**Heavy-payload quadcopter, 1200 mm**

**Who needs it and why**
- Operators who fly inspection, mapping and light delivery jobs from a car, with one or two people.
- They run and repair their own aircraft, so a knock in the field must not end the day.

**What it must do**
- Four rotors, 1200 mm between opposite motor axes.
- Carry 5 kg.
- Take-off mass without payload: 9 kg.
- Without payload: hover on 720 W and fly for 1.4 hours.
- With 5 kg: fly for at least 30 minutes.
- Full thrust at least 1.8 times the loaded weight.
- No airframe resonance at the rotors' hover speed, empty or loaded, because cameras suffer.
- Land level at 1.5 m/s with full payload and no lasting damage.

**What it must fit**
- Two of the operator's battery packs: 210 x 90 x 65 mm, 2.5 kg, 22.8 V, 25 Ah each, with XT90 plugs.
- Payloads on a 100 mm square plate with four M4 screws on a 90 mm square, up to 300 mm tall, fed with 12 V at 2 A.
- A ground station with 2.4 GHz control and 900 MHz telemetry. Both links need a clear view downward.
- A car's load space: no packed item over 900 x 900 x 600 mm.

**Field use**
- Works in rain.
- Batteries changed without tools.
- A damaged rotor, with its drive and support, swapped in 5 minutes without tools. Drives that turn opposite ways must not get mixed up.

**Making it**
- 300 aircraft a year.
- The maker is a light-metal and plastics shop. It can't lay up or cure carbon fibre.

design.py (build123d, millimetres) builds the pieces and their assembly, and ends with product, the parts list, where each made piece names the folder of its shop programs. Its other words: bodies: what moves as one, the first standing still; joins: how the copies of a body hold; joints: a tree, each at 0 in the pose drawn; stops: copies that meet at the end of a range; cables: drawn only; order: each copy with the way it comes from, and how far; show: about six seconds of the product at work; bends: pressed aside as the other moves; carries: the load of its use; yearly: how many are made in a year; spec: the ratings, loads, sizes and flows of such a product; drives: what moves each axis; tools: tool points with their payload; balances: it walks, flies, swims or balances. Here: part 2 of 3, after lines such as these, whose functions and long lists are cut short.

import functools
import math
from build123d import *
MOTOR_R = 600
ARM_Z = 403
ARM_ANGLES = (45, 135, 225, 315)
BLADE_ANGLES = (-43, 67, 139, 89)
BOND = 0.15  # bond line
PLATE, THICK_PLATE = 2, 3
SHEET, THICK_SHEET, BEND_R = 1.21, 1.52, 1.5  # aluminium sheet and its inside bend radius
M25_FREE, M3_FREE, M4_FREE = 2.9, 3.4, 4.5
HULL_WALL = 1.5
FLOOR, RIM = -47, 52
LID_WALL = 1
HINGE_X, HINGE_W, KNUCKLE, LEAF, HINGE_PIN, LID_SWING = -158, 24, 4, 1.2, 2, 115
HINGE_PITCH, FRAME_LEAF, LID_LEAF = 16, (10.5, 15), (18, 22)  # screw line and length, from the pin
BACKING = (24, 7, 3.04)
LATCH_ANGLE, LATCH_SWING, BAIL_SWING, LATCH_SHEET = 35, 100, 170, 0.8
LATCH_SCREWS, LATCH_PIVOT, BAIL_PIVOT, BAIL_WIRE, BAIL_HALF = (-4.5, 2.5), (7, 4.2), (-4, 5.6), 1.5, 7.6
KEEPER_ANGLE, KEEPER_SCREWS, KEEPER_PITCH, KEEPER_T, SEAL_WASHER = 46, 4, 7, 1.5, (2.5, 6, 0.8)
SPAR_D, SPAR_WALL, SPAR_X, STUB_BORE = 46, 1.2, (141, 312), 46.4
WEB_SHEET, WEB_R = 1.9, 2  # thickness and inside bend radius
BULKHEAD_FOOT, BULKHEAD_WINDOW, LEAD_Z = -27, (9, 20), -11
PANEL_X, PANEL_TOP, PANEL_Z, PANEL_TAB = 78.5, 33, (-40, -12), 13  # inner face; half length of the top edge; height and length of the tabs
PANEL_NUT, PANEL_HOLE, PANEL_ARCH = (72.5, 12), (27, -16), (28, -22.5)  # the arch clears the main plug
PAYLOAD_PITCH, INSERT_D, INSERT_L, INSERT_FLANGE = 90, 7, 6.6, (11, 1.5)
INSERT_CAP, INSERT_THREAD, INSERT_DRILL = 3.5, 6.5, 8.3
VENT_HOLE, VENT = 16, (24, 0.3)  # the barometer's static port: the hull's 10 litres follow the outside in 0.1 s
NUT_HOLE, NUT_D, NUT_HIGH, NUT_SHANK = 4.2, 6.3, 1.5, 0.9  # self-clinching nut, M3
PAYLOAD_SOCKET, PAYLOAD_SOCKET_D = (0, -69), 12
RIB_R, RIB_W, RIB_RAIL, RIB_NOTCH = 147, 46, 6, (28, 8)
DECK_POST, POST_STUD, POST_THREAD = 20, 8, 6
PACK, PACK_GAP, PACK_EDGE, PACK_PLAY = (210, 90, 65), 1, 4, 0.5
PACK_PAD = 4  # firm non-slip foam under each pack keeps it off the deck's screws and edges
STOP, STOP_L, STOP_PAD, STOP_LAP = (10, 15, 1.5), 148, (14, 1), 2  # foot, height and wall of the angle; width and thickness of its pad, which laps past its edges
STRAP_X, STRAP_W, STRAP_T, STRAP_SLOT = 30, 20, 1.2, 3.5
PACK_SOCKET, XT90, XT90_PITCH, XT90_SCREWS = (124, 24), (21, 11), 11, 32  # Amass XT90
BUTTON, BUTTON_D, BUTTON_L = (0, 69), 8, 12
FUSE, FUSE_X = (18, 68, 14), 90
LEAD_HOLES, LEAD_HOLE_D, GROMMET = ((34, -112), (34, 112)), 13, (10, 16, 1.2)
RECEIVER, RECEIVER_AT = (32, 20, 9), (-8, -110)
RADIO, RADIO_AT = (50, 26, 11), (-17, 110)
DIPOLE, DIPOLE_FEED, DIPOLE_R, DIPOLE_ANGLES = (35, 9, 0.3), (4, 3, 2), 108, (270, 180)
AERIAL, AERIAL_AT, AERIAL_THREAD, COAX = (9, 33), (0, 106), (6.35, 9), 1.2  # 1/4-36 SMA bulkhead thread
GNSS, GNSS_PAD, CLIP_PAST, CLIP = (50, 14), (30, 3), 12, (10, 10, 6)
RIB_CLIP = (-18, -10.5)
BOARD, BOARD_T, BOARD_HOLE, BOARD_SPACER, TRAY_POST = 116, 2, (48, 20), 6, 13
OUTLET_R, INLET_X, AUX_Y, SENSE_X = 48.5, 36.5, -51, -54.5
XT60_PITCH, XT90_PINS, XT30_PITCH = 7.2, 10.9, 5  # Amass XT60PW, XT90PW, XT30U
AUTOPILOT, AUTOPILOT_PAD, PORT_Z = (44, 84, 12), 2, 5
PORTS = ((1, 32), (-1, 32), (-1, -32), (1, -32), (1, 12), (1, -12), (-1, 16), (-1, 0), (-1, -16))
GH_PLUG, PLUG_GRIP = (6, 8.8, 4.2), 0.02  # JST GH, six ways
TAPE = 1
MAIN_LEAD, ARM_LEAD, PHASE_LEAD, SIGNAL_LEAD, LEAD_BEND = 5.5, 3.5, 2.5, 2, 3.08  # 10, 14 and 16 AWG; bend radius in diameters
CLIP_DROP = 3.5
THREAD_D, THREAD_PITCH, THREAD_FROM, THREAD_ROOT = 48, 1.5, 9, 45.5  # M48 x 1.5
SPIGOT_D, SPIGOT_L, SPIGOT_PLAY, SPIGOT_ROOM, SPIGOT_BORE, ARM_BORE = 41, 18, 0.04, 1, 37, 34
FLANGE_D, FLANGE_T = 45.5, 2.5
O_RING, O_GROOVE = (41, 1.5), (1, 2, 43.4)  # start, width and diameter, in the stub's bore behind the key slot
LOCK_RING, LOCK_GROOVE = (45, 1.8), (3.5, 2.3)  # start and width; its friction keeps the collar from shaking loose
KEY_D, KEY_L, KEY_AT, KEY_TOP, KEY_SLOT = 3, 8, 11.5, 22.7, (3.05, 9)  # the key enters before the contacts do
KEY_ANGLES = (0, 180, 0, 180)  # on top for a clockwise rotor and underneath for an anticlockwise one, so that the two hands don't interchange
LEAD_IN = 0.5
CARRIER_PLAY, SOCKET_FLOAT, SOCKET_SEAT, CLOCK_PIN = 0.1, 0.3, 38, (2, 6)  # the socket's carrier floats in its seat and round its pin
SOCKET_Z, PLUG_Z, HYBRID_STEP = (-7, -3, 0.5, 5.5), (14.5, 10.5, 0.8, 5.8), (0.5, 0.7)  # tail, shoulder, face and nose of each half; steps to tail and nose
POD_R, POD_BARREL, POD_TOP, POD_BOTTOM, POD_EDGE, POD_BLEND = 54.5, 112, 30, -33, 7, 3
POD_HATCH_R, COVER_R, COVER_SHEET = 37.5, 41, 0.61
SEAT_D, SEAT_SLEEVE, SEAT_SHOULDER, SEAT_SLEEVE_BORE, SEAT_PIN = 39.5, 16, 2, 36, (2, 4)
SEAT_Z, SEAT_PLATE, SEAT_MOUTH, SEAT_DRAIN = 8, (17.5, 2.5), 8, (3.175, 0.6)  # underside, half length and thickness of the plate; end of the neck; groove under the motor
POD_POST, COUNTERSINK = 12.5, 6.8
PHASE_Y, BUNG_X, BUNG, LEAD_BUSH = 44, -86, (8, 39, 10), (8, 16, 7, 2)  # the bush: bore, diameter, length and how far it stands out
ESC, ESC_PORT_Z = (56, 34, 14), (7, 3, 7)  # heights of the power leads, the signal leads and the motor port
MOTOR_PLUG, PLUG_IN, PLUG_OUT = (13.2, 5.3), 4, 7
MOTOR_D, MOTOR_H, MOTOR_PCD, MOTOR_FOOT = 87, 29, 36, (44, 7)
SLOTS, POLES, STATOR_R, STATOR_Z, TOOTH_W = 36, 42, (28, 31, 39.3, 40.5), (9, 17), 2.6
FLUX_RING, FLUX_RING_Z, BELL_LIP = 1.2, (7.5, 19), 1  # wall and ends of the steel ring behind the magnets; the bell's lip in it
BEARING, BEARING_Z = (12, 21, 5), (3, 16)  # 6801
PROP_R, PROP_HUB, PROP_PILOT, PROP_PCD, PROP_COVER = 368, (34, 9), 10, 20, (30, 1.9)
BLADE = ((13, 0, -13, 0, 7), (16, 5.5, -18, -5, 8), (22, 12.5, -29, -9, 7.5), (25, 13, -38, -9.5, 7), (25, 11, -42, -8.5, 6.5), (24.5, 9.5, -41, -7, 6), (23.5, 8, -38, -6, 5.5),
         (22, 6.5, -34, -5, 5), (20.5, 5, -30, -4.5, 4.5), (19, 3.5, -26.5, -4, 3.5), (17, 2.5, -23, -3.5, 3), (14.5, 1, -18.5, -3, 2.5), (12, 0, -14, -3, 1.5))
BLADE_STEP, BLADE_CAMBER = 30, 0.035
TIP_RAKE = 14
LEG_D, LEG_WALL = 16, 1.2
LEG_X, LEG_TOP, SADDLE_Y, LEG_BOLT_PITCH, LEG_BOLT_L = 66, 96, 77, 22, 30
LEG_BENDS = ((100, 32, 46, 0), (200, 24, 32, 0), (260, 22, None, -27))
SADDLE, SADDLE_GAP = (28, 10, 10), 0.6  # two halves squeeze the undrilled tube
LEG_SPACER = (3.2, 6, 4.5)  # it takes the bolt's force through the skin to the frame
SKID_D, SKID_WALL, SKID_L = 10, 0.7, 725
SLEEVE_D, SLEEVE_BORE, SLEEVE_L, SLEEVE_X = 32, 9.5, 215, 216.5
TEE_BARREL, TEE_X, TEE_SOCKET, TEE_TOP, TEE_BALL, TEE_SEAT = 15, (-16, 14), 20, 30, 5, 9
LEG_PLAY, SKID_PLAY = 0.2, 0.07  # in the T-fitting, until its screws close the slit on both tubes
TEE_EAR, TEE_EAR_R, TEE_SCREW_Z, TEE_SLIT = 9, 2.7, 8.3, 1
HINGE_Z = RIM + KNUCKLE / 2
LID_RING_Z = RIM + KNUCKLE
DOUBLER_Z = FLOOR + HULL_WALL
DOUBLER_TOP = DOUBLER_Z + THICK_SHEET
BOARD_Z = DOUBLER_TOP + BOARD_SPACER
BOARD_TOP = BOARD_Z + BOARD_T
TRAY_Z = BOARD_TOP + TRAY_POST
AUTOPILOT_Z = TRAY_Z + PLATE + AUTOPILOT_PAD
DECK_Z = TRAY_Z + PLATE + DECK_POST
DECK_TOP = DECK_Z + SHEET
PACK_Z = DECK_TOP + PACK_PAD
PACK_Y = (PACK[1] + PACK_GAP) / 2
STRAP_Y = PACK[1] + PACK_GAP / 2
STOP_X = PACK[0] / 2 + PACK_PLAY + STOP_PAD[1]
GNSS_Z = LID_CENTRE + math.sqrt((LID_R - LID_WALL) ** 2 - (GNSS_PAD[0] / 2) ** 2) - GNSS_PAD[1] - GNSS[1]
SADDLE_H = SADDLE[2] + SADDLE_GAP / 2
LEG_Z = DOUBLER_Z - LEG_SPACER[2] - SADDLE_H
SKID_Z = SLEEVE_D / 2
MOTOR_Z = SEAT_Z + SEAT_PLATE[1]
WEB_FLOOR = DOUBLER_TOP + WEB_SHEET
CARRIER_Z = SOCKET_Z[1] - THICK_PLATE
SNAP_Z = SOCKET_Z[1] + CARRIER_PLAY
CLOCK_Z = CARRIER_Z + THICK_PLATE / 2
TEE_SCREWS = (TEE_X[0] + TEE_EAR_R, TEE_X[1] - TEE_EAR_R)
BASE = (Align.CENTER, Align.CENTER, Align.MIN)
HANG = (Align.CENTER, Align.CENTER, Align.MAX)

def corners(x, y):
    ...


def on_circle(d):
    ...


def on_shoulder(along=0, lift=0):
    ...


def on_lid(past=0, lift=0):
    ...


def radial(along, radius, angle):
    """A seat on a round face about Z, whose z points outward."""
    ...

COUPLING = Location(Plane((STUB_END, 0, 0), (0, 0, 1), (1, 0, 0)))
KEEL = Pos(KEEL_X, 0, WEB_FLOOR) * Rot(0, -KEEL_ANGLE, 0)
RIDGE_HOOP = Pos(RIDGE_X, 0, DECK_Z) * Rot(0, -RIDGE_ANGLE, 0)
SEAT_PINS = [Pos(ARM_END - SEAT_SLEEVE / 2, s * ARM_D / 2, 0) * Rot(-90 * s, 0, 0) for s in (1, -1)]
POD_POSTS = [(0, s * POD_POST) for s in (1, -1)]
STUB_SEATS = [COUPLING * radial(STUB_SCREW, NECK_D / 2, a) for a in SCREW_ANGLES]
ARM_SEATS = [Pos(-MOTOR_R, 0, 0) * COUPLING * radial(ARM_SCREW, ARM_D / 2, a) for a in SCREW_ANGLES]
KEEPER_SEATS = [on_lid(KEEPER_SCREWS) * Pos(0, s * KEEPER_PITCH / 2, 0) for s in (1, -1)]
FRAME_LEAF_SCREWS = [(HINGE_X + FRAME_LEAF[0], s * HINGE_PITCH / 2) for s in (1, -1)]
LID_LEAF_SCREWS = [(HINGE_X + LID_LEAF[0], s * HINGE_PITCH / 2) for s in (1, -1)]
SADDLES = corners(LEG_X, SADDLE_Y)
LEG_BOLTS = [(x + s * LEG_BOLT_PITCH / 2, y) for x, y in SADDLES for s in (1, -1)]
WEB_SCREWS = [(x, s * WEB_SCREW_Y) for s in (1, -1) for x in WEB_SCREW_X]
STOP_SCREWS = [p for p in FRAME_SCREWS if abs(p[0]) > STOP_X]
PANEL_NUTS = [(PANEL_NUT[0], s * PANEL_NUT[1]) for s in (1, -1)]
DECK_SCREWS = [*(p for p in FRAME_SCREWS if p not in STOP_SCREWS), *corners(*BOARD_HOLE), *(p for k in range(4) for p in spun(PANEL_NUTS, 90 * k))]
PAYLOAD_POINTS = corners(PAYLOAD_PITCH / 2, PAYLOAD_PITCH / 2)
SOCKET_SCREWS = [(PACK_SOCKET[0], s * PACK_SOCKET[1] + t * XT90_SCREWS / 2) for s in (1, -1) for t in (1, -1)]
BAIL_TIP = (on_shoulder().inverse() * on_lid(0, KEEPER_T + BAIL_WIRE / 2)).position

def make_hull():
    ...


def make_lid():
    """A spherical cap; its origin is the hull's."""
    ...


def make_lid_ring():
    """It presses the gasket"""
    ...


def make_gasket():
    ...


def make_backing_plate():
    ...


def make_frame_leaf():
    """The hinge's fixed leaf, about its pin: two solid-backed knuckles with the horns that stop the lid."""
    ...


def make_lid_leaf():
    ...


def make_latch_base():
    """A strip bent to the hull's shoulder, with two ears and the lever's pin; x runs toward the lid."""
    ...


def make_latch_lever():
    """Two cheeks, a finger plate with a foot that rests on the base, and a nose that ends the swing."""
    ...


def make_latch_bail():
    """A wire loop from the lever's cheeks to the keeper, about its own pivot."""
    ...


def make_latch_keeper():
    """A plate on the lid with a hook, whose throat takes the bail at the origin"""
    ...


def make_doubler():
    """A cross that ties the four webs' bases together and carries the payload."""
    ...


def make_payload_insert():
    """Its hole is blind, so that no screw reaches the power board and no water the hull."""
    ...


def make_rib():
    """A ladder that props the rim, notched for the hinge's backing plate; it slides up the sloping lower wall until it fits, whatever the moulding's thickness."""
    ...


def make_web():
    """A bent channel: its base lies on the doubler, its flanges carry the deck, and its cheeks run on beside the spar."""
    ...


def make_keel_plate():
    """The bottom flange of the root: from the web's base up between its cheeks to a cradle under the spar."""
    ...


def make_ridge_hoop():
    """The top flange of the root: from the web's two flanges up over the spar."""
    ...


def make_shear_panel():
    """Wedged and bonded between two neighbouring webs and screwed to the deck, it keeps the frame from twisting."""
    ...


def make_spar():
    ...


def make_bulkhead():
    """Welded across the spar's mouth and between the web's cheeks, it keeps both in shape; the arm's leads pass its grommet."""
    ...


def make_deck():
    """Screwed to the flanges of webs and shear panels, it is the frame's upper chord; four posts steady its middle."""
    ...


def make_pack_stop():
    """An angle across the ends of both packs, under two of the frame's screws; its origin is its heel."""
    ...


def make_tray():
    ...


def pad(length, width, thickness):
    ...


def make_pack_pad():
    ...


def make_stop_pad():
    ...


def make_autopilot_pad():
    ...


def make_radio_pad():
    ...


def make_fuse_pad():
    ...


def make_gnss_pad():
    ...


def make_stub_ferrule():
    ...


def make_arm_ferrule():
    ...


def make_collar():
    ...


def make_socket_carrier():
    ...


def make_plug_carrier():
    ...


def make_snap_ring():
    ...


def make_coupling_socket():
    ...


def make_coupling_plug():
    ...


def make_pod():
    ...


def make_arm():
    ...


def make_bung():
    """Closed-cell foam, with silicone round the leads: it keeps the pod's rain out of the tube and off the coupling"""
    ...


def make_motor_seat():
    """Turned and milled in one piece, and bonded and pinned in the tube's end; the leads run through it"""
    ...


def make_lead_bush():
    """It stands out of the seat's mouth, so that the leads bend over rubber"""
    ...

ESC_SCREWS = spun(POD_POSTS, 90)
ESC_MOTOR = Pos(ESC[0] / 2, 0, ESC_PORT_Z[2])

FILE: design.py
def make_pod_cover():
    """It spreads the speed controller's heat; the slots vent and drain the pod"""
    with BuildPart() as cover:
        with BuildSketch():
            Circle(COVER_R)
            with GridLocations(0, 2 * 22, 1, 2):
                SlotOverall(26, 4, mode=Mode.SUBTRACT)
            with GridLocations(0, 2 * 30, 1, 2):
                SlotOverall(22, 4, mode=Mode.SUBTRACT)
            with Locations(*ESC_SCREWS):
                Circle(M3_FREE / 2, mode=Mode.SUBTRACT)
        extrude(amount=COVER_SHEET)
    return cover.part


def make_speed_controller():
    """Potted, with two bushes through it, and its power and signal leads cast into one side."""
    with BuildPart() as esc:
        with BuildSketch():
            RectangleRounded(ESC[0], ESC[1], 3)
        extrude(amount=ESC[2])
        with Locations((0, 0, ESC[2])), GridLocations(0, 18, 1, 2), GridLocations(0, 4, 1, 3):
            Box(ESC[0] - 12, 2, 2, align=HANG, mode=Mode.SUBTRACT)
        with Locations(*ESC_SCREWS):
            Cylinder(M3_FREE / 2, ESC[2], align=BASE, mode=Mode.SUBTRACT)
        with Locations(ESC_MOTOR):
            add(make_motor_plug(0), mode=Mode.SUBTRACT)
    return esc.part


def make_motor_plug(grip=PLUG_GRIP):
    """From the mouth of its port, along x."""
    return keyed(MOTOR_PLUG[0] + grip, MOTOR_PLUG[1] + grip, -PLUG_IN, PLUG_OUT, 0)


# ================================================================ motor, bought as one unit
def make_motor_base():
    bore, (low, high) = BEARING[1] / 2, BEARING_Z
    with BuildPart() as base:
        Cylinder(MOTOR_FOOT[0] / 2, MOTOR_FOOT[1], align=BASE)
        with BuildSketch(Plane.XY.offset(STATOR_Z[0])):
            Circle(STATOR_R[0])
            Circle(STATOR_R[0] - 1.5, mode=Mode.SUBTRACT)
            with PolarLocations(0, 2):
                Rectangle(2 * STATOR_R[0] - 2, 3)
                Rectangle(3, 2 * STATOR_R[0] - 2)
        extrude(amount=STATOR_Z[1] - STATOR_Z[0])
        Cylinder(bore + 2.5, high + BEARING[2], align=BASE)
        Cylinder(bore - 1, MOTOR_H, align=BASE, mode=Mode.SUBTRACT)
        with Locations((0, 0, 0), (0, 0, high)):
            Cylinder(bore, low + BEARING[2], align=BASE, mode=Mode.SUBTRACT)
        with Locations(*on_circle(MOTOR_PCD)):
            Cylinder(4 / 2, MOTOR_FOOT[1], align=BASE, mode=Mode.SUBTRACT)
    return base.part


def make_motor_stator():
    bore, yoke, shoe, tip = STATOR_R
    with BuildPart() as stator:
        with BuildSketch(Plane.XY.offset(STATOR_Z[0])):
            Circle(yoke)
            with PolarLocations((yoke + shoe) / 2, SLOTS):
                Rectangle(shoe - yoke + 1, TOOTH_W)
            with PolarLocations((shoe + tip) / 2, SLOTS):
                Rectangle(tip - shoe, 2 * TOOTH_W)
            Circle(bore, mode=Mode.SUBTRACT)
        extrude(amount=STATOR_Z[1] - STATOR_Z[0])
    return stator.part


def make_motor_winding():
    """A coil on every tooth, and the ring of their connections."""
    (_, yoke, shoe, _), height = STATOR_R, STATOR_Z[1] - STATOR_Z[0]
    with BuildPart() as coil:
        with BuildSketch(Plane.YZ.offset(yoke + 0.3)):
            with Locations((0, sum(STATOR_Z) / 2)):
                RectangleRounded(2 * TOOTH_W, height + 4, 1.5)
                Rectangle(TOOTH_W, height, mode=Mode.SUBTRACT)
        extrude(amount=shoe - yoke - 0.6)
    with BuildPart() as winding:
        with BuildSketch(Plane.XY.offset(STATOR_Z[0] - 1.6)):
            Circle(yoke + 1)
            Circle(yoke - 1.5, mode=Mode.SUBTRACT)
        extrude(amount=1.2)
        with PolarLocations(0, SLOTS):
            add(coil.part)
    return winding.part


def make_motor_magnets():
    ring = MOTOR_D / 2 - FLUX_RING
    with BuildPart() as magnets:
        with BuildSketch(Plane.XY.offset(STATOR_Z[0] - 0.5)):
            with PolarLocations(STATOR_R[3] + 0.5, POLES):
                Rectangle(2, 5, align=(Align.MIN, Align.CENTER))
            Circle(ring, mode=Mode.INTERSECT)
            with BuildSketch():
                Circle(ring)
                Circle(ring - 0.3, mode=Mode.SUBTRACT)
        extrude(amount=STATOR_Z[1] - STATOR_Z[0] + 1)
    return magnets.part


def make_motor_flux_ring():
    """Soft steel: it carries the flux from each magnet to its neighbours."""
    low, high = FLUX_RING_Z
    with BuildPart() as flux_ring:
        with Locations((0, 0, low)):
            add(ring(MOTOR_D - 2 * FLUX_RING, MOTOR_D, high - low))
    return flux_ring.part


def make_motor_bell():
    """Spoked cone and propeller hub, with a lip that centres the flux ring."""
    r, shaft, seat = MOTOR_D / 2, BEARING[0] / 2, BEARING_Z[1] + BEARING[2]
    bore, rim = r - FLUX_RING, FLUX_RING_Z[1]
    with BuildPart() as bell:
        with BuildSketch(Plane.XZ):
            with BuildLine():
                Polyline((bore, rim - BELL_LIP), (bore, rim), (r, rim), (r, 22), (r - 2, 23.5), (16, 26.5), (15, MOTOR_H), (shaft, MOTOR_H), (shaft, seat), (shaft + 1.4, seat),
                         (shaft + 1.4, seat + 1), (15, seat + 1), (16, 24), (bore - BELL_LIP, 20.5), (bore - BELL_LIP, rim - BELL_LIP), close=True)
            make_face()
        revolve()
        with BuildSketch(Plane.XY.offset(20)) as windows:
            Circle(r - 4)
            Circle(20, mode=Mode.SUBTRACT)
            with PolarLocations(0, 4, 22.5, 180):
                Rectangle(MOTOR_D, 5, mode=Mode.SUBTRACT)
            fillet(windows.vertices(), 2)
        extrude(amount=10, mode=Mode.SUBTRACT)
        with Locations(*[(x, y, MOTOR_H) for x, y in on_circle(PROP_PCD)]):
            Cylinder(3 / 2, 6.5, align=HANG, mode=Mode.SUBTRACT)
    return bell.part


def make_motor_shaft():
    with BuildPart() as shaft:
        with Locations((0, 0, 1)):
            Cylinder(BEARING[0] / 2, MOTOR_H - 1, align=BASE)
            Cylinder(PROP_PILOT / 2 - 0.02, MOTOR_H + 5, align=BASE)
        chamfer(shaft.edges().sort_by(Axis.Z)[-1], LEAD_IN)
        Cylinder(3.5, 4 * MOTOR_H, mode=Mode.SUBTRACT)
        with Locations((0, 0, BEARING_Z[0] - 1)):
            add(make_motor_circlip(0), mode=Mode.SUBTRACT)
    return shaft.part


def make_motor_circlip(gap=3):
    with BuildPart() as clip:
        add(ring(11.5, 15, 1))
        if gap:
            Box(10, gap, 4, align=(Align.MIN, Align.CENTER, Align.CENTER), mode=Mode.SUBTRACT)
    return clip.part


def make_bearing_inner():
    return ring(BEARING[0], 14.9, BEARING[2])


def make_bearing_outer():
    return ring(15.3, BEARING[1], BEARING[2])


# ================================================================ propeller
def aerofoil(x, lead_y, lead_z, trail_y, trail_z, thickness):
    """The blade's section at radius x; toward the hub it loses its camber."""
    lead, chord = Vector(x, lead_y, lead_z), Vector(0, trail_y - lead_y, trail_z - lead_z)
    up, camber = Vector(0, chord.Z, -chord.Y).normalized(), BLADE_CAMBER * chord.length * min(1, (x / MOTOR_D) ** 2)
    shape = ((1, 0.06), (0.75, 0.55), (0.5, 0.9), (0.28, 1), (0.1, 0.75), (0.025, 0.42))
    upper, lower = ([lead + chord * s + up * (4 * camber * s * (1 - s) + side * t * thickness / 2) for s, t in shape] for side in (1, -1))
    return Face(Wire([Edge.make_spline([*upper, lead, *lower[::-1]], parameters=[0, 2.5, 5, 7.2, 9, 9.9, 10.5, 11.1, 12, 13.8, 16, 18.5, 21]), Edge.make_line(lower[0], upper[0])]))


@functools.cache
def make_propeller_ccw():
    sections = [aerofoil(PROP_R - BLADE_STEP * k, *row) for k, row in enumerate(BLADE[::-1])]
    lead, _, trail, _, _ = BLADE[-1]
    with BuildPart() as blade:
        loft(sections)
        split(bisect_by=Plane((PROP_R, trail + 5, 0), z_dir=(lead - trail - 5, TIP_RAKE, 0)), keep=Keep.BOTTOM)
    with BuildPart() as propeller:
        Cylinder(PROP_HUB[0] / 2, PROP_HUB[1])
        with PolarLocations(0, 2):
            add(blade.part)
        Cylinder(PROP_PILOT / 2, 2 * PROP_HUB[1], mode=Mode.SUBTRACT)
        with Locations(*on_circle(PROP_PCD)):
            Cylinder(3.2 / 2, 2 * PROP_HUB[1], mode=Mode.SUBTRACT)
    return propeller.part


def make_propeller_cw():
    with BuildPart() as propeller:
        add(make_propeller_ccw())
        mirror(about=Plane.XZ, mode=Mode.REPLACE)
    return propeller.part


def make_propeller_cover():
    with BuildPart() as cover:
        with BuildSketch():
            Circle(PROP_COVER[0] / 2)
            Circle(3, mode=Mode.SUBTRACT)
            with Locations(*on_circle(PROP_PCD)):
                Circle(M3_FREE / 2, mode=Mode.SUBTRACT)
        extrude(amount=PROP_COVER[1])
    return cover.part


# ================================================================ landing gear
def leg_path():
    """From the middle of the arch to one foot: each bend's start, middle and end, then the foot on the skid's axis and the heading there."""
    point, heading, toward, bends = Vector(0, LEG_TOP, 0), Vector(0, 1, 0), Vector(0, 0, -1), []
    for radius, angle, straight, turn in LEG_BENDS:
        toward = toward.rotate(Axis((0, 0, 0), heading), turn)
        pivot = Axis(point + toward * radius, heading.cross(toward))
        bends.append([pivot.position + (point - pivot.position).rotate(Axis((0, 0, 0), pivot.direction), angle * f) for f in (0, 0.5, 1)])
        heading, toward = (v.rotate(Axis((0, 0, 0), pivot.direction), angle) for v in (heading, toward))
        point = bends[-1][2] + heading * (straight or (SKID_Z - ARM_Z - LEG_Z - bends[-1][2].Z) / heading.Z)
    return bends, point, heading


LEG_ARCS, FOOT, FOOT_WAY = leg_path()
TEE_LEAN = math.degrees(math.asin(FOOT_WAY.X))
TEE_MOUTHS = [Pos(x, 0, 0) * Rot(0, math.copysign(90, x), 0) for x in TEE_X]


def make_leg_arch():
    tip = FOOT - FOOT_WAY * TEE_SEAT
    with BuildPart() as arch:
        with BuildLine() as path:
            point = Vector(0, 0, 0)
            for start, middle, end in LEG_ARCS:
                Line(point, start)
                ThreePointArc(start, middle, end)
                point = end
            Line(point, tip)
        with BuildSketch(Plane.XZ):
            Circle(LEG_D / 2)
            Circle(LEG_D / 2 - LEG_WALL, mode=Mode.SUBTRACT)
        sweep(path=path.wire())
        mirror(about=Plane.XZ)
    return arch.part


def make_leg_saddle():
    """One half of a clamp, about the tube's axis"""
    with BuildPart() as saddle:
        with Locations((0, 0, SADDLE_H)):
            Box(*SADDLE, align=HANG)
        Cylinder(LEG_D / 2, 2 * LEG_D, rotation=(90, 0, 0), mode=Mode.SUBTRACT)
        with GridLocations(LEG_BOLT_PITCH, 0, 2, 1):
            Cylinder(M3_FREE / 2, 2 * LEG_D, mode=Mode.SUBTRACT)
    return saddle.part


def make_leg_spacer():
    return ring(*LEG_SPACER)


def make_tee():
    """About the skid's axis: a barrel, a leaning socket, and two ears whose screws draw the slit shut on skid and leg."""
    socket = Plane(Rot(0, -TEE_LEAN, 0))
    length, middle = TEE_X[1] - TEE_X[0], sum(TEE_X) / 2
    with BuildPart() as tee:
        with Locations((middle, 0, 0)):
            Cylinder(TEE_BARREL / 2, length, rotation=(0, 90, 0))
        with BuildSketch(Plane.XZ) as ears:
            with Locations((middle, 0)):
                Rectangle(length, TEE_SCREW_Z + TEE_EAR_R, align=(Align.CENTER, Align.MIN))
            fillet(ears.vertices().group_by(Axis.Y)[-1], TEE_EAR_R)
        extrude(amount=TEE_EAR / 2, both=True)
        with BuildSketch(Plane(socket.origin, socket.x_dir, -socket.y_dir)):
            with BuildLine():
                Polyline((TEE_SOCKET / 2, TEE_BALL), (TEE_SOCKET / 2, TEE_TOP), (0, TEE_TOP), (0, TEE_BALL - TEE_SOCKET / 2))
                CenterArc((0, TEE_BALL), TEE_SOCKET / 2, 270, 90)
            make_face()
        revolve(axis=Axis(socket.origin, socket.z_dir))
        with Locations(socket.offset(TEE_TOP).location):
            bore = (LEG_D + LEG_PLAY) / 2
            CounterSinkHole(bore, bore + LEAD_IN, TEE_TOP - TEE_SEAT, 90)
        with Locations(*TEE_MOUTHS):
            bore = (SKID_D + SKID_PLAY) / 2
            CounterSinkHole(bore, bore + LEAD_IN, length, 90)
        Box(2 * length, TEE_SLIT, 2 * TEE_TOP, align=BASE, mode=Mode.SUBTRACT)
        with Locations(*[Pos(x, 0, TEE_SCREW_Z) * Rot(90, 0, 0) for x in TEE_SCREWS]):
            Cylinder(M25_FREE / 2, TEE_SOCKET, align=BASE, mode=Mode.SUBTRACT)
            Cylinder(2.5 / 2, TEE_SOCKET, align=HANG, mode=Mode.SUBTRACT)
    return tee.part


def tube(d, bore, length):
    with BuildPart() as piece:
        with BuildSketch(Plane.YZ):
            Circle(d / 2)
            Circle(bore / 2, mode=Mode.SUBTRACT)
        extrude(amount=length / 2, both=True)
    return piece.part


def make_skid():
    return tube(SKID_D, SKID_D - 2 * SKID_WALL, SKID_L)


def make_sleeve():
    return tube(SLEEVE_D, SLEEVE_BORE, SLEEVE_L)


# ================================================================ electrics
OUTLETS = [Rot(0, 0, a) * Pos(OUTLET_R, 0, 0) for a in ARM_ANGLES]
INLET, AUX, SENSE = Pos(INLET_X, 0, 0), Pos(0, AUX_Y, 0) * Rot(0, 0, 90), Pos(SENSE_X, 0, 0) * Rot(0, 0, 180)
INLET_MOUTH = Pos(24.5, 0, XT90[1] / 2) * Rot(180, 0, 0)  # its plus pole is the one toward -y


def make_power_board():
    with BuildPart() as board:
        with BuildSketch():
            RegularPolygon(BOARD / 2, 8, major_radius=False, rotation=22.5)
            with Locations(*corners(*BOARD_HOLE)):
                Circle(3.2 / 2, mode=Mode.SUBTRACT)
            for seats, pitch, d in ((OUTLETS, XT60_PITCH, 2.7), ([INLET], XT90_PINS, 3.8), ([AUX], XT30_PITCH, 2.7)):
                with Locations(*seats), GridLocations(0, pitch, 1, 2):
                    Circle(d / 2, mode=Mode.SUBTRACT)
        extrude(amount=BOARD_T)
    return board.part


def keyed(width, height, start, end, z):
    """The section of an XT connector, with two bevelled corners for its key on the minus pole's side, from x = start to end."""
    with BuildPart() as block:
        with BuildSketch(Plane.YZ.offset(start)) as face:
            with Locations((0, z)):
                Rectangle(width, height)
            chamfer(face.vertices().group_by(Axis.X)[0], height / 4)
        extrude(amount=end - start)
    return block.part


def board_pins(pitch, d):
    with BuildPart() as pins:
        with Locations((0, 0, -BOARD_T - 1)), GridLocations(0, pitch, 1, 2):
            Cylinder(d / 2, BOARD_T + 2, align=BASE)
    return pins.part


def make_outlet():
    with BuildPart() as socket:
        with Locations((-2, 0, 0)):
            Box(9.6, 15.5, 8.4, align=(Align.MIN, Align.CENTER, Align.MIN))
        add(keyed(13.8, 6.6, 7.6, 15.3, 4.4))
        add(board_pins(XT60_PITCH, 2.5))
    return socket.part


def make_outlet_plug():
    with BuildPart() as plug:
        add(keyed(15.5, 8.2, 7.6, 28, 4.4))
        add(keyed(13.8 - PLUG_GRIP, 6.6 - PLUG_GRIP, 7.6, 15.3, 4.4), mode=Mode.SUBTRACT)
    return plug.part


def make_inlet():
    with BuildPart() as socket:
        with Locations((-2.5, 0, 0)):
            Box(27, *XT90, align=(Align.MIN, Align.CENTER, Align.MIN))
        with Locations(INLET_MOUTH):
            add(keyed(XT90[0] - 2, XT90[1] - 2, -10, 0, 0), mode=Mode.SUBTRACT)
        add(board_pins(XT90_PINS, 3.6))
    return socket.part


def make_xt90_plug():
    """From the socket's mouth, along x."""
    with BuildPart() as plug:
        add(keyed(*XT90, 0, 16, 0))
        add(keyed(XT90[0] - 2 + PLUG_GRIP, XT90[1] - 2 + PLUG_GRIP, -10, 0, 0))
    return plug.part


def make_pack_socket():
    """A panel socket; its flange lies on x = 0 and its mouth faces +x."""
    with BuildPart() as socket:
        with BuildSketch(Plane.YZ):
            RectangleRounded(*XT90, 1.5)
        extrude(amount=10, both=True)
        with BuildSketch(Plane.YZ):
            SlotCenterToCenter(XT90_SCREWS - 5, XT90[1] + 3)
            with GridLocations(XT90_SCREWS, 0, 2, 1):
                Circle(M25_FREE / 2, mode=Mode.SUBTRACT)
        extrude(amount=2.5)
        add(keyed(XT90[0] - 2, XT90[1] - 2, 0, 10, 0), mode=Mode.SUBTRACT)
    return socket.part


def make_aux_outlet():
    with BuildPart() as socket:
        Box(5.2, 10.2, 4, align=BASE)
        Box(4, 9, 9, align=BASE)
        add(board_pins(XT30_PITCH, 2.4))
    return socket.part


def make_aux_plug():
    with BuildPart() as plug:
        with Locations((0, 0, 4)):
            Box(5.2, 10.2, 11, align=BASE)
            Box(4 - PLUG_GRIP, 9 - PLUG_GRIP, 5, align=BASE, mode=Mode.SUBTRACT)
    return plug.part


def make_payload_socket():
    with BuildPart() as socket:
        Cylinder(7.5, 2, align=HANG)
        Cylinder(PAYLOAD_SOCKET_D / 2, 12, align=BASE)
        with Locations((0, 0, -2)):
            Cylinder(4.5, 8, align=BASE, mode=Mode.SUBTRACT)
        with Locations((0, 0, 6)), GridLocations(4, 0, 2, 1):
            Cylinder(0.6, 6, align=HANG)
    return socket.part


def make_signal_plug():
    """Half of it stands out of its port, along x."""
    with BuildPart() as plug:
        Box(GH_PLUG[0], GH_PLUG[1] + PLUG_GRIP, GH_PLUG[2] + PLUG_GRIP)
    return plug.part


def make_sense_socket():
    with BuildPart() as socket:
        Box(5, GH_PLUG[1] + 2, GH_PLUG[2] + 1, align=BASE)
        with Locations((2.5, 0, (GH_PLUG[2] + 1) / 2)):
            Box(*GH_PLUG, mode=Mode.SUBTRACT)
    return socket.part


PORT_SEATS = [Pos(side * AUTOPILOT[0] / 2, y, PORT_Z) * Rot(0, 0, 90 - 90 * side) for side, y in PORTS]


def case(size, ports):
    """A small electronic unit with its ports."""
    with BuildPart() as unit:
        with BuildSketch():
            RectangleRounded(size[0], size[1], 3)
        extrude(amount=size[2])
        chamfer(unit.edges().group_by(Axis.Z)[-1], 1)
        for port in ports:
            with Locations(port):
                Box(*GH_PLUG, mode=Mode.SUBTRACT)
    return unit.part


def make_autopilot():
    return case(AUTOPILOT, PORT_SEATS)


def make_receiver():
    return case(RECEIVER, [Pos(RECEIVER[0] / 2, 0, PORT_Z)])


def make_radio():
    return case(RADIO, [Pos(RADIO[0] / 2, 0, PORT_Z)])


def make_dipole():
    """A printed film along y, with the solder joint of its lead in the middle."""
    with BuildPart() as dipole:
        add(pad(DIPOLE[1], DIPOLE[0], DIPOLE[2]))
        Box(DIPOLE_FEED[1], DIPOLE_FEED[0], DIPOLE_FEED[2], align=BASE)
    return dipole.part


def make_stub_aerial():
    with BuildPart() as aerial:
        Cylinder(AERIAL[0] / 2, AERIAL[1], align=HANG)
        fillet(aerial.edges().sort_by(Axis.Z)[0], 3)
        Cylinder(AERIAL_THREAD[0] / 2, AERIAL_THREAD[1], align=BASE)
    return aerial.part


GNSS_PORT = Rot(0, 0, 180) * Pos(GNSS[0] / 2, 0, PORT_Z)


def make_gnss():
    with BuildPart() as puck:
        Cylinder(GNSS[0] / 2, GNSS[1], align=BASE)
        fillet(puck.edges().sort_by(Axis.Z)[-1], 4)
        with Locations(GNSS_PORT):
            Box(*GH_PLUG, mode=Mode.SUBTRACT)
    return puck.part


def make_button():
    with BuildPart() as button:
        Cylinder(BUTTON_D / 2, BUTTON_L, align=HANG)
        Cylinder(BUTTON_D / 2 + 1.5, 1.5, align=BASE)
        Cylinder(3, 3.5, align=BASE)
    return button.part


def make_cable_clip():
    with BuildPart() as clip:
        Box(CLIP[0], CLIP[1], 1, align=HANG)
        Box(CLIP[0] / 2, 5, CLIP[2], align=HANG)
        with Locations((0, 0, -CLIP_DROP)):
            Cylinder(SIGNAL_LEAD / 2 + 0.3, CLIP[0], rotation=(0, 90, 0), mode=Mode.SUBTRACT)
    return clip.part


def make_grommet():
    bore, flange, lip = GROMMET
    with BuildPart() as grommet:
        with Locations((0, 0, -lip), (0, 0, SHEET)):
            add(ring(bore, flange, lip))
        add(ring(bore, LEAD_HOLE_D, SHEET))
    return grommet.part


def make_vent():
    with BuildPart() as patch:
        Cylinder(VENT[0] / 2, VENT[1], align=BASE)
    return patch.part


def make_fuse_holder():
    return case(FUSE, [])


def make_deck_post():
    with BuildPart() as post:
        add(hexagon(3, 5.5, DECK_POST))
        Cylinder(2, DECK_POST - POST_THREAD, align=BASE)
        Cylinder(3 / 2, POST_STUD, align=HANG)
    return post.part


def make_battery():
    with BuildPart() as pack:
        Box(*PACK, align=BASE)
        fillet(pack.edges(), PACK_EDGE)
    return pack.part


def make_strap():
    """A loop round both packs and through the deck, with its buckle."""
    height = SHEET + PACK_PAD + PACK[2]
    with BuildPart() as strap:
        for grow, mode in ((STRAP_T, Mode.ADD), (0, Mode.SUBTRACT)):
            with BuildSketch(Plane.YZ) as loop:
                with Locations((0, height / 2)):
                    Rectangle(2 * (STRAP_Y + grow), height + 2 * grow)
                fillet(loop.vertices().group_by(Axis.Y)[-1], PACK_EDGE + grow)
            extrude(amount=STRAP_W / 2, both=True, mode=mode)
        with Locations((0, PACK_Y, height)):
            Box(STRAP_W + 6, 12, 4, align=BASE)
    return strap.part

# ================================================================ standard parts
def ring(bore, d, height):
    with BuildPart() as piece:
        Cylinder(d / 2, height, align=BASE)
        Cylinder(bore / 2, height, align=BASE, mode=Mode.SUBTRACT)
    return piece.part


def hexagon(d, flats, height):
    with BuildPart() as piece:
        with BuildSketch():
            RegularPolygon(flats / 2, 6, major_radius=False)
            Circle(d / 2, mode=Mode.SUBTRACT)
        extrude(amount=height)
    return piece.part


@functools.cache
def screw(d, length, button=False):
    """ISO 4762 cap screw, or ISO 7380 button head."""
    head, height, key = ({2.5: (4.7, 1.4, 1.5), 3: (5.7, 1.65, 2), 4: (7.6, 2.2, 2.5)} if button else {2.5: (4.5, 2.5, 2), 3: (5.5, 3, 2.5), 4: (7, 4, 3)})[d]
    with BuildPart() as piece:
        with BuildSketch(Plane.XZ):
            with BuildLine():
                Polyline((head / 2, height * 0.15), (head / 2, 0), (d / 2, 0), (d / 2, 0.12 * d - length), (0.38 * d, -length), (0, -length), (0, height), (key * 0.7, height))
                if button:
                    RadiusArc((key * 0.7, height), (head / 2, height * 0.15), head / 2)
                else:
                    Polyline((key * 0.7, height), (head / 2 - 0.2, height), (head / 2, height - 0.25), (head / 2, height * 0.15))
            make_face()
        revolve()
        with BuildSketch(Plane.XY.offset(height)):
            RegularPolygon(key / 2, 6, major_radius=False)
        extrude(amount=-0.55 * height, mode=Mode.SUBTRACT)
    return piece.part


def make_post_screw():
    """ISO 10642 M3 x 8."""
    with BuildPart() as piece:
        Cylinder(3 / 2, 8, align=HANG)
        Cone(3 / 2, 6.72 / 2, 1.86, align=HANG)
        with BuildSketch():
            RegularPolygon(1, 6, major_radius=False)
        extrude(amount=-1.1, mode=Mode.SUBTRACT)
    return piece.part


def make_press_nut():
    with BuildPart() as nut:
        Cylinder(NUT_D / 2, NUT_HIGH, align=BASE)
        Cylinder(NUT_HOLE / 2, NUT_SHANK, align=HANG)
        Cylinder(3 / 2, 6, mode=Mode.SUBTRACT)
    return nut.part


def dowel(d, length):
    with BuildPart() as pin:
        Cylinder(d / 2, length, align=BASE)
        chamfer(pin.edges().filter_by(GeomType.CIRCLE), d / 10)
    return pin.part


def o_ring(bore, cord):
    with BuildPart() as seal:
        Torus((bore + cord) / 2, cord / 2)
    return seal.part


# ================================================================ places
HULL = Pos(0, 0, ARM_Z)
FLIP = Rot(180, 0, 0)
ARMS = [HULL * Rot(0, 0, a) for a in ARM_ANGLES]
COUPLINGS = [arm * COUPLING for arm in ARMS]
KEYED = [coupling * Rot(0, 0, angle) for coupling, angle in zip(COUPLINGS, KEY_ANGLES)]
BULKHEADS = [arm * Location(Plane.YZ.offset(SPAR_X[0] - SHEET)) for arm in ARMS]
PANELS = [HULL * Rot(0, 0, 90 * k) for k in range(4)]
PANEL_GROMMETS = [PANELS[k] * Pos(PANEL_X, s * PANEL_HOLE[0], PANEL_HOLE[1]) * Rot(0, 90, 0) for k, s in ((1, -1), (2, 1), (3, 1))]
DIPOLES = [HULL * Rot(0, 0, a) * Pos(DIPOLE_R, 0, DOUBLER_Z) for a in DIPOLE_ANGLES]
STOPS = [HULL * Rot(0, 0, a) * Pos(STOP_X, 0, DECK_TOP) for a in (0, 180)]
PODS = [arm * Pos(MOTOR_R, 0, 0) for arm in ARMS]
ESCS = [pod * Pos(0, 0, POD_BOTTOM) * Rot(0, 0, 90) for pod in PODS]
MOTORS = [pod * Pos(0, 0, MOTOR_Z) for pod in PODS]
ROTORS = [motor * Rot(0, 0, blade - arm) for motor, blade, arm in zip(MOTORS, BLADE_ANGLES, ARM_ANGLES)]
PROPS = [rotor * Pos(0, 0, MOTOR_H + PROP_HUB[1] / 2) for rotor in ROTORS]
HINGE = HULL * Pos(HINGE_X, 0, HINGE_Z)
LATCH = HULL * on_shoulder()
BAIL = LATCH * Pos(BAIL_PIVOT[0], 0, BAIL_PIVOT[1]) * Rot(0, math.degrees(math.atan2(BAIL_PIVOT[1] - BAIL_TIP.Z, BAIL_TIP.X - BAIL_PIVOT[0])), 0)
ARCHES = [HULL * Rot(0, 0, a) * Pos(LEG_X, 0, LEG_Z) for a in (0, 180)]
TEES = [arch * Location(Plane((FOOT.X, s * FOOT.Y, FOOT.Z), (1, 0, 0), (0, -s * FOOT_WAY.Y, -FOOT_WAY.Z))) for arch in ARCHES for s in (1, -1)]
SKIDS = [Pos(0, s * FOOT.Y, SKID_Z) for s in (1, -1)]
BOARD_FACE = HULL * Pos(0, 0, BOARD_TOP)
PACK_SOCKETS = [HULL * Location(Plane((PACK_SOCKET[0], s * PACK_SOCKET[1], DECK_TOP), (0, 0, 1), (-1, 0, 0))) for s in (1, -1)]
XT90_PLUGS = [BOARD_FACE * INLET * INLET_MOUTH, *(socket * Pos(10, 0, 0) for socket in PACK_SOCKETS)]
SIGNAL_PLUGS = [*(HULL * Pos(0, 0, AUTOPILOT_Z) * seat for seat in PORT_SEATS), BOARD_FACE * SENSE * Pos(2.5, 0, (GH_PLUG[2] + 1) / 2),
                *(HULL * Pos(x + size[0] / 2, y, DECK_TOP + TAPE + PORT_Z) for (x, y), size in ((RECEIVER_AT, RECEIVER), (RADIO_AT, RADIO))), HULL * Pos(0, 0, GNSS_Z) * GNSS_PORT]
CLIP_SEAT = HULL * Rot(0, 0, 180) * on_lid(CLIP_PAST, -LID_WALL - BOND - 0.05)
RIB_CLIP_SEAT = HULL * Pos(-RIB_R, *RIB_CLIP) * Rot(0, -90, 0)
LATCH_NUT_SEATS = [*(HULL * on_shoulder(u, -HULL_WALL - 0.04) * Rot(180, 0, 30) for u in LATCH_SCREWS), *(HULL * seat * Pos(0, 0, -LID_WALL) * FLIP for seat in KEEPER_SEATS)]
POD_POST_L = SEAT_Z - POD_BOTTOM - ESC[2]


def spots(points, z, base=HULL):
    return [base * Pos(x, y, z) for x, y in points]


def web_nuts(k):
    """Six under the flanges of the web on ARMS[k], and two on its base."""
    return [*(p * FLIP for p in spots(WEB_SCREWS, DECK_Z - WEB_SHEET, ARMS[k])), *spots(LEG_BOLTS[2 * k:2 * k + 2], WEB_FLOOR)]


def copies(piece, places):
    return [place * piece for place in places]


if __name__ == "__main__":
    arm, fairing, sleeve, nut = make_arm(), make_pod(), make_sleeve(), hexagon(2.5, 5, 2)
    assembly = Compound(children=[
        HULL * make_hull(),  # Hull-1
        HULL * Pos(0, 0, DOUBLER_Z) * make_doubler(),  # Floor doubler-1
        *copies(make_payload_insert(), spots(PAYLOAD_POINTS, DOUBLER_TOP)),  # Payload insert
        HULL * Pos(0, 0, DOUBLER_TOP) * make_vent(),  # Vent membrane-1
        *copies(make_web(), ARMS),  # Web
        *copies(make_spar(), ARMS),  # Stub spar
        *copies(make_bulkhead(), BULKHEADS),  # Bulkhead
        *copies(make_keel_plate(), [place * KEEL for place in ARMS]),  # Keel plate
        *copies(make_ridge_hoop(), [place * RIDGE_HOOP for place in ARMS]),  # Ridge hoop
        *copies(make_shear_panel(), PANELS),  # Shear panel
        *copies(make_rib(), [HULL * Rot(0, 0, 90 * k) * Location(Plane.YZ.offset(RIB_R)) for k in range(4)]),  # Ladder rib
        *copies(make_press_nut(), [*(p for k in range(4) for p in web_nuts(k)), *(p * FLIP for panel in PANELS for p in spots(PANEL_NUTS, DECK_Z - SHEET, panel))]),  # Press nut
        HULL * Pos(0, 0, DECK_Z) * make_deck(),  # Deck-1
        *copies(screw(3, 5, True), spots(DECK_SCREWS, DECK_TOP)),  # Deck screw
        *copies(make_pack_stop(), STOPS),  # Battery stop
        *copies(make_stop_pad(), [stop * Pos(0, 0, STOP[1] + STOP_LAP - STOP_PAD[0] / 2) * Rot(0, -90, 0) for stop in STOPS]),  # Stop pad
        *copies(screw(3, 6, True), spots(STOP_SCREWS, DECK_TOP + STOP[2])),  # Stop screw
        HULL * make_lid(),  # Lid-1
        HULL * Pos(0, 0, LID_RING_Z) * make_lid_ring(),  # Lid ring-1
        HULL * Pos(0, 0, RIM) * make_gasket(),  # Lid gasket-1
        HINGE * make_frame_leaf(),  # Hinge frame leaf-1
        HINGE * make_lid_leaf(),  # Hinge lid leaf-1
        HINGE * Pos(0, HINGE_W / 2, 0) * Rot(90, 0, 0) * dowel(HINGE_PIN, HINGE_W),  # Hinge pin-1
        *copies(make_backing_plate(), [HINGE * Pos(FRAME_LEAF[0], 0, -KNUCKLE / 2 - HULL_WALL - BACKING[2]), HINGE * Pos(LID_LEAF[0], 0, KNUCKLE / 2 + PLATE)]),  # Backing plate
        *copies(screw(2.5, 6, True), [*spots(FRAME_LEAF_SCREWS, RIM + LEAF), *(p * FLIP for p in spots(LID_LEAF_SCREWS, LID_RING_Z - LEAF))]),  # Hinge screw
        LATCH * make_latch_base(),  # Latch base-1
        LATCH * make_latch_lever(),  # Latch lever-1
        BAIL * make_latch_bail(),  # Latch bail-1
        HULL * on_lid() * make_latch_keeper(),  # Latch keeper-1
        *copies(screw(2.5, 6, True), [*(HULL * on_shoulder(u, LATCH_SHEET) for u in LATCH_SCREWS), *(HULL * seat * Pos(0, 0, KEEPER_T) for seat in KEEPER_SEATS)]),  # Latch screw
        *copies(nut, [seat * Pos(0, 0, SEAL_WASHER[2] * 0.85) for seat in LATCH_NUT_SEATS]),  # Latch nut
        *copies(ring(*SEAL_WASHER), LATCH_NUT_SEATS),  # Sealing washer
        *copies(make_stub_ferrule(), KEYED),  # Stub ferrule
        *copies(dowel(*CLOCK_PIN), [c * radial(CLOCK_Z, SPAR_D / 2 - CLOCK_PIN[1], 0) for c in KEYED]),  # Carrier pin
        *copies(screw(2.5, 5, True), [place * seat for place in ARMS for seat in STUB_SEATS]),  # Stub screw
        *copies(make_socket_carrier(), [c * Pos(0, 0, CARRIER_Z) for c in KEYED]),  # Socket carrier
        *copies(make_snap_ring(), [c * Pos(0, 0, SNAP_Z) for c in KEYED]),  # Retaining ring
        *copies(make_coupling_socket(), KEYED),  # Coupling socket
        *copies(make_collar(), COUPLINGS),  # Collar
        *copies(make_arm_ferrule(), KEYED),  # Arm ferrule
        *copies(screw(2.5, 5, True), [pod * seat for pod in PODS for seat in ARM_SEATS]),  # Arm screw
        *copies(make_plug_carrier(), [c * Pos(0, 0, PLUG_Z[1]) for c in KEYED]),  # Plug carrier
        *copies(make_coupling_plug(), KEYED),  # Coupling plug
        *copies(dowel(KEY_D, KEY_L), [c * radial(KEY_AT, KEY_TOP - KEY_L, 0) for c in KEYED]),  # Coupling key
        *copies(o_ring(*O_RING), [c * Pos(0, 0, O_GROOVE[0] + O_GROOVE[1] / 2) for c in COUPLINGS]),  # O-ring
        *copies(o_ring(*LOCK_RING), [c * Pos(0, 0, LOCK_GROOVE[0] + LOCK_GROOVE[1] / 2) for c in COUPLINGS]),  # Collar O-ring
        *copies(arm, PODS[::3]),  # White arm
        *copies(arm, PODS[1:3]),  # Red arm
        *copies(fairing, PODS[::3]),  # White pod
        *copies(fairing, PODS[1:3]),  # Red pod
        *copies(make_bung(), [pod * Location(Plane.YZ.offset(BUNG_X)) for pod in PODS]),  # Arm bung
        *copies(make_motor_seat(), PODS),  # Motor seat
        *copies(dowel(*SEAT_PIN), [pod * seat * Pos(0, 0, -SEAT_PIN[1]) for pod in PODS for seat in SEAT_PINS]),  # Seat pin
        *copies(make_lead_bush(), [pod * Location(Plane.YZ.offset(SEAT_MOUTH + LEAD_BUSH[3] - LEAD_BUSH[2])) for pod in PODS]),  # Lead bush
        *copies(hexagon(3, 5, POD_POST_L), [p for pod in PODS for p in spots(POD_POSTS, SEAT_Z - POD_POST_L, pod)]),  # Pod post
        *copies(make_post_screw(), [p for pod in PODS for p in spots(POD_POSTS, MOTOR_Z - (COUNTERSINK - 6.72) / 2, pod)]),  # Post screw
        *copies(make_pod_cover(), [esc * Pos(0, 0, -COVER_SHEET) for esc in ESCS]),  # Pod cover
        *copies(screw(3, 20, True), [p * FLIP for pod in PODS for p in spots(POD_POSTS, POD_BOTTOM - COVER_SHEET, pod)]),  # Cover screw
        *copies(make_speed_controller(), ESCS),  # Speed controller
        *copies(make_motor_plug(), [esc * ESC_MOTOR for esc in ESCS]),  # Motor plug
        *copies(make_motor_base(), MOTORS),  # Motor base
        *copies(make_motor_stator(), MOTORS),  # Motor stator
        *copies(make_motor_winding(), MOTORS),  # Motor winding
        *copies(make_bearing_outer(), [motor * Pos(0, 0, z) for motor in MOTORS for z in BEARING_Z]),  # Motor bearing outer ring
        *copies(make_bearing_inner(), [motor * Pos(0, 0, z) for motor in MOTORS for z in BEARING_Z]),  # Motor bearing inner ring
        *copies(make_motor_shaft(), ROTORS),  # Motor shaft
        *copies(make_motor_circlip(), [rotor * Pos(0, 0, BEARING_Z[0] - 1) for rotor in ROTORS]),  # Motor circlip
        *copies(make_motor_bell(), ROTORS),  # Motor bell
        *copies(make_motor_flux_ring(), ROTORS),  # Motor flux ring
        *copies(make_motor_magnets(), ROTORS),  # Motor magnets
        *copies(screw(4, 8), [p * FLIP for pod in PODS for p in spots(on_circle(MOTOR_PCD), SEAT_Z, pod)]),  # Motor screw
        *copies(make_propeller_cw(), PROPS[::2]),  # Propeller CW
        *copies(make_propeller_ccw(), PROPS[1::2]),  # Propeller CCW
        *copies(make_propeller_cover(), [prop * Pos(0, 0, PROP_HUB[1] / 2) for prop in PROPS]),  # Propeller cover
        *copies(screw(3, 16), [p for prop in PROPS for p in spots(on_circle(PROP_PCD), PROP_HUB[1] / 2 + PROP_COVER[1], prop)]),  # Propeller screw
        *copies(make_leg_arch(), ARCHES),  # Leg arch
        *copies(make_leg_saddle(), [*spots(SADDLES, LEG_Z), *(p * FLIP for p in spots(SADDLES, LEG_Z))]),  # Leg saddle
        *copies(make_leg_spacer(), spots(LEG_BOLTS, LEG_Z + SADDLE_H)),  # Leg spacer
        *copies(screw(3, LEG_BOLT_L), [p * FLIP for p in spots(LEG_BOLTS, LEG_Z - SADDLE_H)]),  # Leg bolt
        *copies(make_tee(), TEES),  # T-fitting
        *copies(screw(2.5, 8), [tee * Pos(x, -TEE_EAR / 2, TEE_SCREW_Z) * Rot(90, 0, 0) for tee in TEES for x in TEE_SCREWS]),  # Clamp screw
        *copies(make_skid(), SKIDS),  # Skid
        *copies(sleeve, [skid * Pos(-SLEEVE_X, 0, 0) for skid in SKIDS]),  # Red sleeve
        *copies(sleeve, [skid * Pos(SLEEVE_X, 0, 0) for skid in SKIDS]),  # Black sleeve
        HULL * Pos(0, 0, BOARD_Z) * make_power_board(),  # Power board-1
        *copies(ring(3.2, 6, BOARD_SPACER), spots(corners(*BOARD_HOLE), DOUBLER_TOP)),  # Board spacer
        *copies(screw(3, 16, True), [p * FLIP for p in spots(corners(*BOARD_HOLE), FLOOR)]),  # Board screw
        *copies(hexagon(3, 5.5, TRAY_POST), spots(corners(*BOARD_HOLE), BOARD_TOP)),  # Tray post
        HULL * Pos(0, 0, TRAY_Z) * make_tray(),  # Tray-1
        *copies(make_deck_post(), spots(corners(*BOARD_HOLE), TRAY_Z + PLATE)),  # Deck post
        HULL * Pos(0, 0, TRAY_Z + PLATE) * make_autopilot_pad(),  # Damping pad-1
        HULL * Pos(0, 0, AUTOPILOT_Z) * make_autopilot(),  # Flight controller-1
        *copies(make_outlet(), [BOARD_FACE * seat for seat in OUTLETS]),  # Arm outlet
        *copies(make_outlet_plug(), [BOARD_FACE * seat for seat in OUTLETS]),  # Arm power plug
        BOARD_FACE * INLET * make_inlet(),  # Board inlet-1
        BOARD_FACE * AUX * make_aux_outlet(),  # Payload outlet-1
        BOARD_FACE * AUX * make_aux_plug(),  # Payload plug-1
        BOARD_FACE * SENSE * make_sense_socket(),  # Avionics outlet-1
        HULL * Pos(*PAYLOAD_SOCKET, FLOOR) * make_payload_socket(),  # Payload socket-1
        HULL * Pos(*PAYLOAD_SOCKET, DOUBLER_Z) * hexagon(PAYLOAD_SOCKET_D, 15, 2.5),  # Payload socket nut-1
        *copies(make_pack_socket(), PACK_SOCKETS),  # Battery socket
        *copies(screw(2.5, 8), spots(SOCKET_SCREWS, DECK_TOP + 2.5)),  # Socket screw
        *copies(nut, [p * FLIP for p in spots(SOCKET_SCREWS, DECK_Z)]),  # Socket nut
        *copies(make_xt90_plug(), XT90_PLUGS),  # Main plug
        *copies(make_signal_plug(), SIGNAL_PLUGS),  # Signal plug
        HULL * Pos(*BUTTON, FLOOR) * FLIP * make_button(),  # Safety button-1
        HULL * Pos(*BUTTON, DOUBLER_Z) * hexagon(BUTTON_D, 10, 2),  # Button nut-1
        *copies(make_cable_clip(), [CLIP_SEAT, RIB_CLIP_SEAT]),  # Cable clip
        *copies(make_grommet(), [*spots(LEAD_HOLES, DECK_Z), *(place * Pos(0, LEAD_Z, 0) for place in BULKHEADS), *PANEL_GROMMETS]),  # Grommet
        HULL * Pos(FUSE_X, 0, DECK_Z - TAPE) * make_fuse_pad(),  # Fuse pad-1
        HULL * Pos(FUSE_X, 0, DECK_Z - TAPE) * FLIP * make_fuse_holder(),  # Main fuse-1
        *copies(make_radio_pad(), spots((RECEIVER_AT, RADIO_AT), DECK_TOP)),  # Radio pad
        HULL * Pos(*RECEIVER_AT, DECK_TOP + TAPE) * make_receiver(),  # Control receiver-1
        HULL * Pos(*RADIO_AT, DECK_TOP + TAPE) * make_radio(),  # Telemetry radio-1
        *copies(make_dipole(), DIPOLES),  # Control aerial
        HULL * Pos(*AERIAL_AT, FLOOR) * make_stub_aerial(),  # Telemetry aerial-1
        HULL * Pos(*AERIAL_AT, DOUBLER_Z) * hexagon(AERIAL_THREAD[0], 8, 2),  # Aerial nut-1
        HULL * Pos(0, 0, GNSS_Z + GNSS[1]) * make_gnss_pad(),  # GNSS pad-1
        HULL * Pos(0, 0, GNSS_Z) * make_gnss(),  # GNSS receiver-1
        *copies(make_pack_pad(), spots(((0, PACK_Y), (0, -PACK_Y)), DECK_TOP)),  # Battery pad
        *copies(make_battery(), spots(((0, PACK_Y), (0, -PACK_Y)), PACK_Z)),  # Battery
        *copies(make_strap(), spots(((STRAP_X, 0), (-STRAP_X, 0)), DECK_Z)),  # Battery strap
    ])


# ================================================================ the product
def made(folder, material, finish, **more):
    return {"folder": folder, "material": material, "finish": finish, **more}


def bought(name, finish, material, grams, **more):
    return {"bought": name, "finish": finish, "material": material, "grams": grams, **more}


def thread(d, pitch, start, end, male=False):
    return {"male": male, "d": d, "pitch": pitch, "from": list(start), "to": list(end)}


def both_ends(length, depth):
    return [thread(3, 0.5, (0, 0, 0), (0, 0, depth)), thread(3, 0.5, (0, 0, length), (0, 0, length - depth))]


def names(piece, *numbers):
    return [f"{piece}-{n}" for n in numbers]


def share(piece, k, count):
    """The copies that belong to the k-th arm, with count of them on each."""
    return names(piece, *range((k - 1) * count + 1, k * count + 1))


def point(place, *at):
    return [round(v, 3) for v in (place * Pos(*at or (0, 0, 0))).position]


def way(place, *direction):
    return [round(v, 5) for v in (place * Pos(*direction)).position - place.position]


FOUR = (1, 2, 3, 4)
ARM_NAMES = ("White arm-1", "Red arm-1", "Red arm-2", "White arm-2")
POD_NAMES = [name.replace("arm", "pod") for name in ARM_NAMES]
PROP_NAMES = ("Propeller CW-1", "Propeller CCW-1", "Propeller CW-2", "Propeller CCW-2")
LAMINATE, ALLOY, CARBON, BLACK = "phenolic laminate", "aluminium 6061-T6", "#2a2a2c plastic", "black anodised"
SHEET_ALLOY, SPRING_ALLOY = "aluminium 5052-H32", "aluminium 7075-T6"
ARM_ALLOY = "aluminium 5052-O"  # soft, so that in a knock the arm bends before the welded root
WHITE, RED, YELLOW, DARK = "#ecebe7 paint", "#c4201a paint", "yellow plastic", "black plastic"
MOTOR = "brushless outrunner motor 8108, 100 rpm/V, 12S 52 V 30 A, 36 slots, 42 poles, N42SH magnets, two 6801 bearings"
LATCH_UNIT = "stainless toggle latch 45 mm"
MOTOR_FIXED = (("Motor base", 1), ("Motor stator", 1), ("Motor winding", 1), ("Motor bearing outer ring", 2))
MOTOR_TURNING = (("Motor bell", 1), ("Motor flux ring", 1), ("Motor magnets", 1), ("Motor shaft", 1), ("Motor circlip", 1), ("Motor bearing inner ring", 2))

pieces = {
    "Hull": made("hull", "PA6", WHITE),
    "Floor doubler": made("floor_doubler", SHEET_ALLOY, "aluminium"),
    "Payload insert": made("payload_insert", ALLOY, "aluminium", threads=[thread(4, 0.7, (0, 0, -INSERT_L), (0, 0, INSERT_THREAD - INSERT_L))]),
    "Vent membrane": bought("self-adhesive vent patch 24 mm, water-repellent polyester mesh, 160 rayl", "white plastic", "PET", 0.1),
    "Web": made("web", SHEET_ALLOY, "aluminium"),
    "Stub spar": made("stub_spar", ALLOY, "aluminium"),
    "Bulkhead": made("bulkhead", SHEET_ALLOY, "aluminium"),
    "Keel plate": made("keel_plate", SHEET_ALLOY, "aluminium"),
    "Ridge hoop": made("ridge_hoop", SHEET_ALLOY, "aluminium"),
    "Shear panel": made("shear_panel", SHEET_ALLOY, "aluminium"),
    "Ladder rib": made("ladder_rib", LAMINATE, "#4a4c50 plastic"),
    "Press nut": {"bought": "CLINCH M3"},
    "Deck": made("deck", SHEET_ALLOY, BLACK),
    "Deck screw": {"bought": "ISO7380 M3x5"},
    "Battery stop": made("battery_stop", "aluminium 6063-T6", "aluminium"),
    "Stop pad": made("stop_pad", "rubber EPDM", "black rubber"),
    "Stop screw": {"bought": "ISO7380 M3x6"},
    "Lid": made("lid", "PC", WHITE),
    "Lid ring": made("lid_ring", LAMINATE, "#a9bba8 plastic"),
    "Lid gasket": made("lid_gasket", "rubber EPDM", "light grey rubber"),
    "Hinge frame leaf": bought("frame leaf of a brass stop hinge 24 mm", "brass", "brass", 5.4),
    "Hinge lid leaf": bought("lid leaf of a brass stop hinge 24 mm", "brass", "brass", 4.3),
    "Hinge pin": bought("knurled pin of a brass stop hinge 24 mm", "stainless steel", "stainless steel 304", 0.6),
    "Backing plate": made("backing_plate", ALLOY, "aluminium"),
    "Hinge screw": {"bought": "ISO7380 M2.5x6"},
    "Latch base": bought(LATCH_UNIT, "stainless steel", "stainless steel 304", 1.5),
    "Latch lever": bought(LATCH_UNIT, "stainless steel", "stainless steel 304", 2.6),
    "Latch bail": bought(LATCH_UNIT, "stainless steel", "stainless steel 304", 1.2),
    "Latch keeper": bought("keeper for a 45 mm toggle latch", "stainless steel", "stainless steel 304", 1.2),
    "Latch screw": {"bought": "ISO7380 M2.5x6"},
    "Sealing washer": bought("EPDM sealing washer 2.5 x 6 x 0.8", "black rubber", "rubber EPDM", 0.03),
    "Latch nut": {"bought": "ISO4032 M2.5"},
    "Stub ferrule": made("stub_ferrule", ALLOY, "aluminium", threads=[thread(THREAD_D, THREAD_PITCH, (0, 0, SPIGOT_L), (0, 0, THREAD_FROM), True)]),
    "Stub screw": {"bought": "ISO7380 M2.5x5", "finish": "blackened steel"},
    "Carrier pin": {"bought": "ISO2338 2x6"},
    "Socket carrier": made("socket_carrier", LAMINATE, CARBON),
    "Retaining ring": bought("light single-turn retaining ring for a 38 mm bore", "stainless steel", "stainless spring steel 301", 1.3, flexible=True),
    "Coupling socket": bought("XT30(2+2)-F socket 15 A, 30 A peak, with two signal poles", DARK, "PA6", 1.5),
    "Collar": made("collar", ALLOY, BLACK, threads=[thread(THREAD_D, THREAD_PITCH, (0, 0, THREAD_FROM), (0, 0, SPIGOT_L + FLANGE_T - 2 * THREAD_PITCH))]),
    "Arm ferrule": made("arm_ferrule", ALLOY, "aluminium"),
    "Arm screw": {"bought": "ISO7380 M2.5x5", "finish": "blackened steel"},
    "Plug carrier": made("plug_carrier", LAMINATE, CARBON),
    "Coupling plug": bought("XT30(2+2)-M plug 15 A, 30 A peak, with two signal poles", DARK, "PA6", 1.5),
    "Coupling key": {"bought": "ISO2338 3x8"},
    "O-ring": {"bought": "ORING 41x1.5", "material": "rubber NBR"},
    "Collar O-ring": {"bought": "ORING 45x1.8", "material": "rubber NBR"},
    "White arm": made("arm", ARM_ALLOY, WHITE),
    "Red arm": made("arm", ARM_ALLOY, RED),
    "White pod": made("pod", "PC", WHITE),
    "Red pod": made("pod", "PC", RED),
    "Arm bung": made("arm_bung", "foam", "dark grey foam"),
    "Motor seat": made("motor_seat", ALLOY, "aluminium"),
    "Seat pin": {"bought": "ISO2338 2x4"},
    "Lead bush": made("lead_bush", "rubber EPDM", "black rubber"),
    "Pod post": bought("aluminium hexagon standoff M3 x 27, female both ends", BLACK, ALLOY, 1.3, threads=both_ends(POD_POST_L, 8)),
    "Post screw": {"bought": "ISO10642 M3x8"},
    "Pod cover": made("pod_cover", SHEET_ALLOY, BLACK),
    "Cover screw": {"bought": "ISO7380 M3x20", "finish": "blackened steel"},
    "Speed controller": bought("potted field-oriented speed controller with flying leads, 12S 52 V 40 A, IP66", "dark grey paint", ALLOY, 55),
    "Motor plug": bought("sealed three-pole motor plug 15 A, 30 A peak, IP67", DARK, "PA6", 2),
    "Motor base": bought(MOTOR, BLACK, ALLOY, 32, threads=[thread(4, 0.7, (x, y, 0), (x, y, MOTOR_FOOT[1])) for x, y in on_circle(MOTOR_PCD)]),
    "Motor stator": bought(MOTOR, "steel", "electrical steel M270-35A", 88),
    "Motor winding": bought(MOTOR, "copper", "copper", 58),
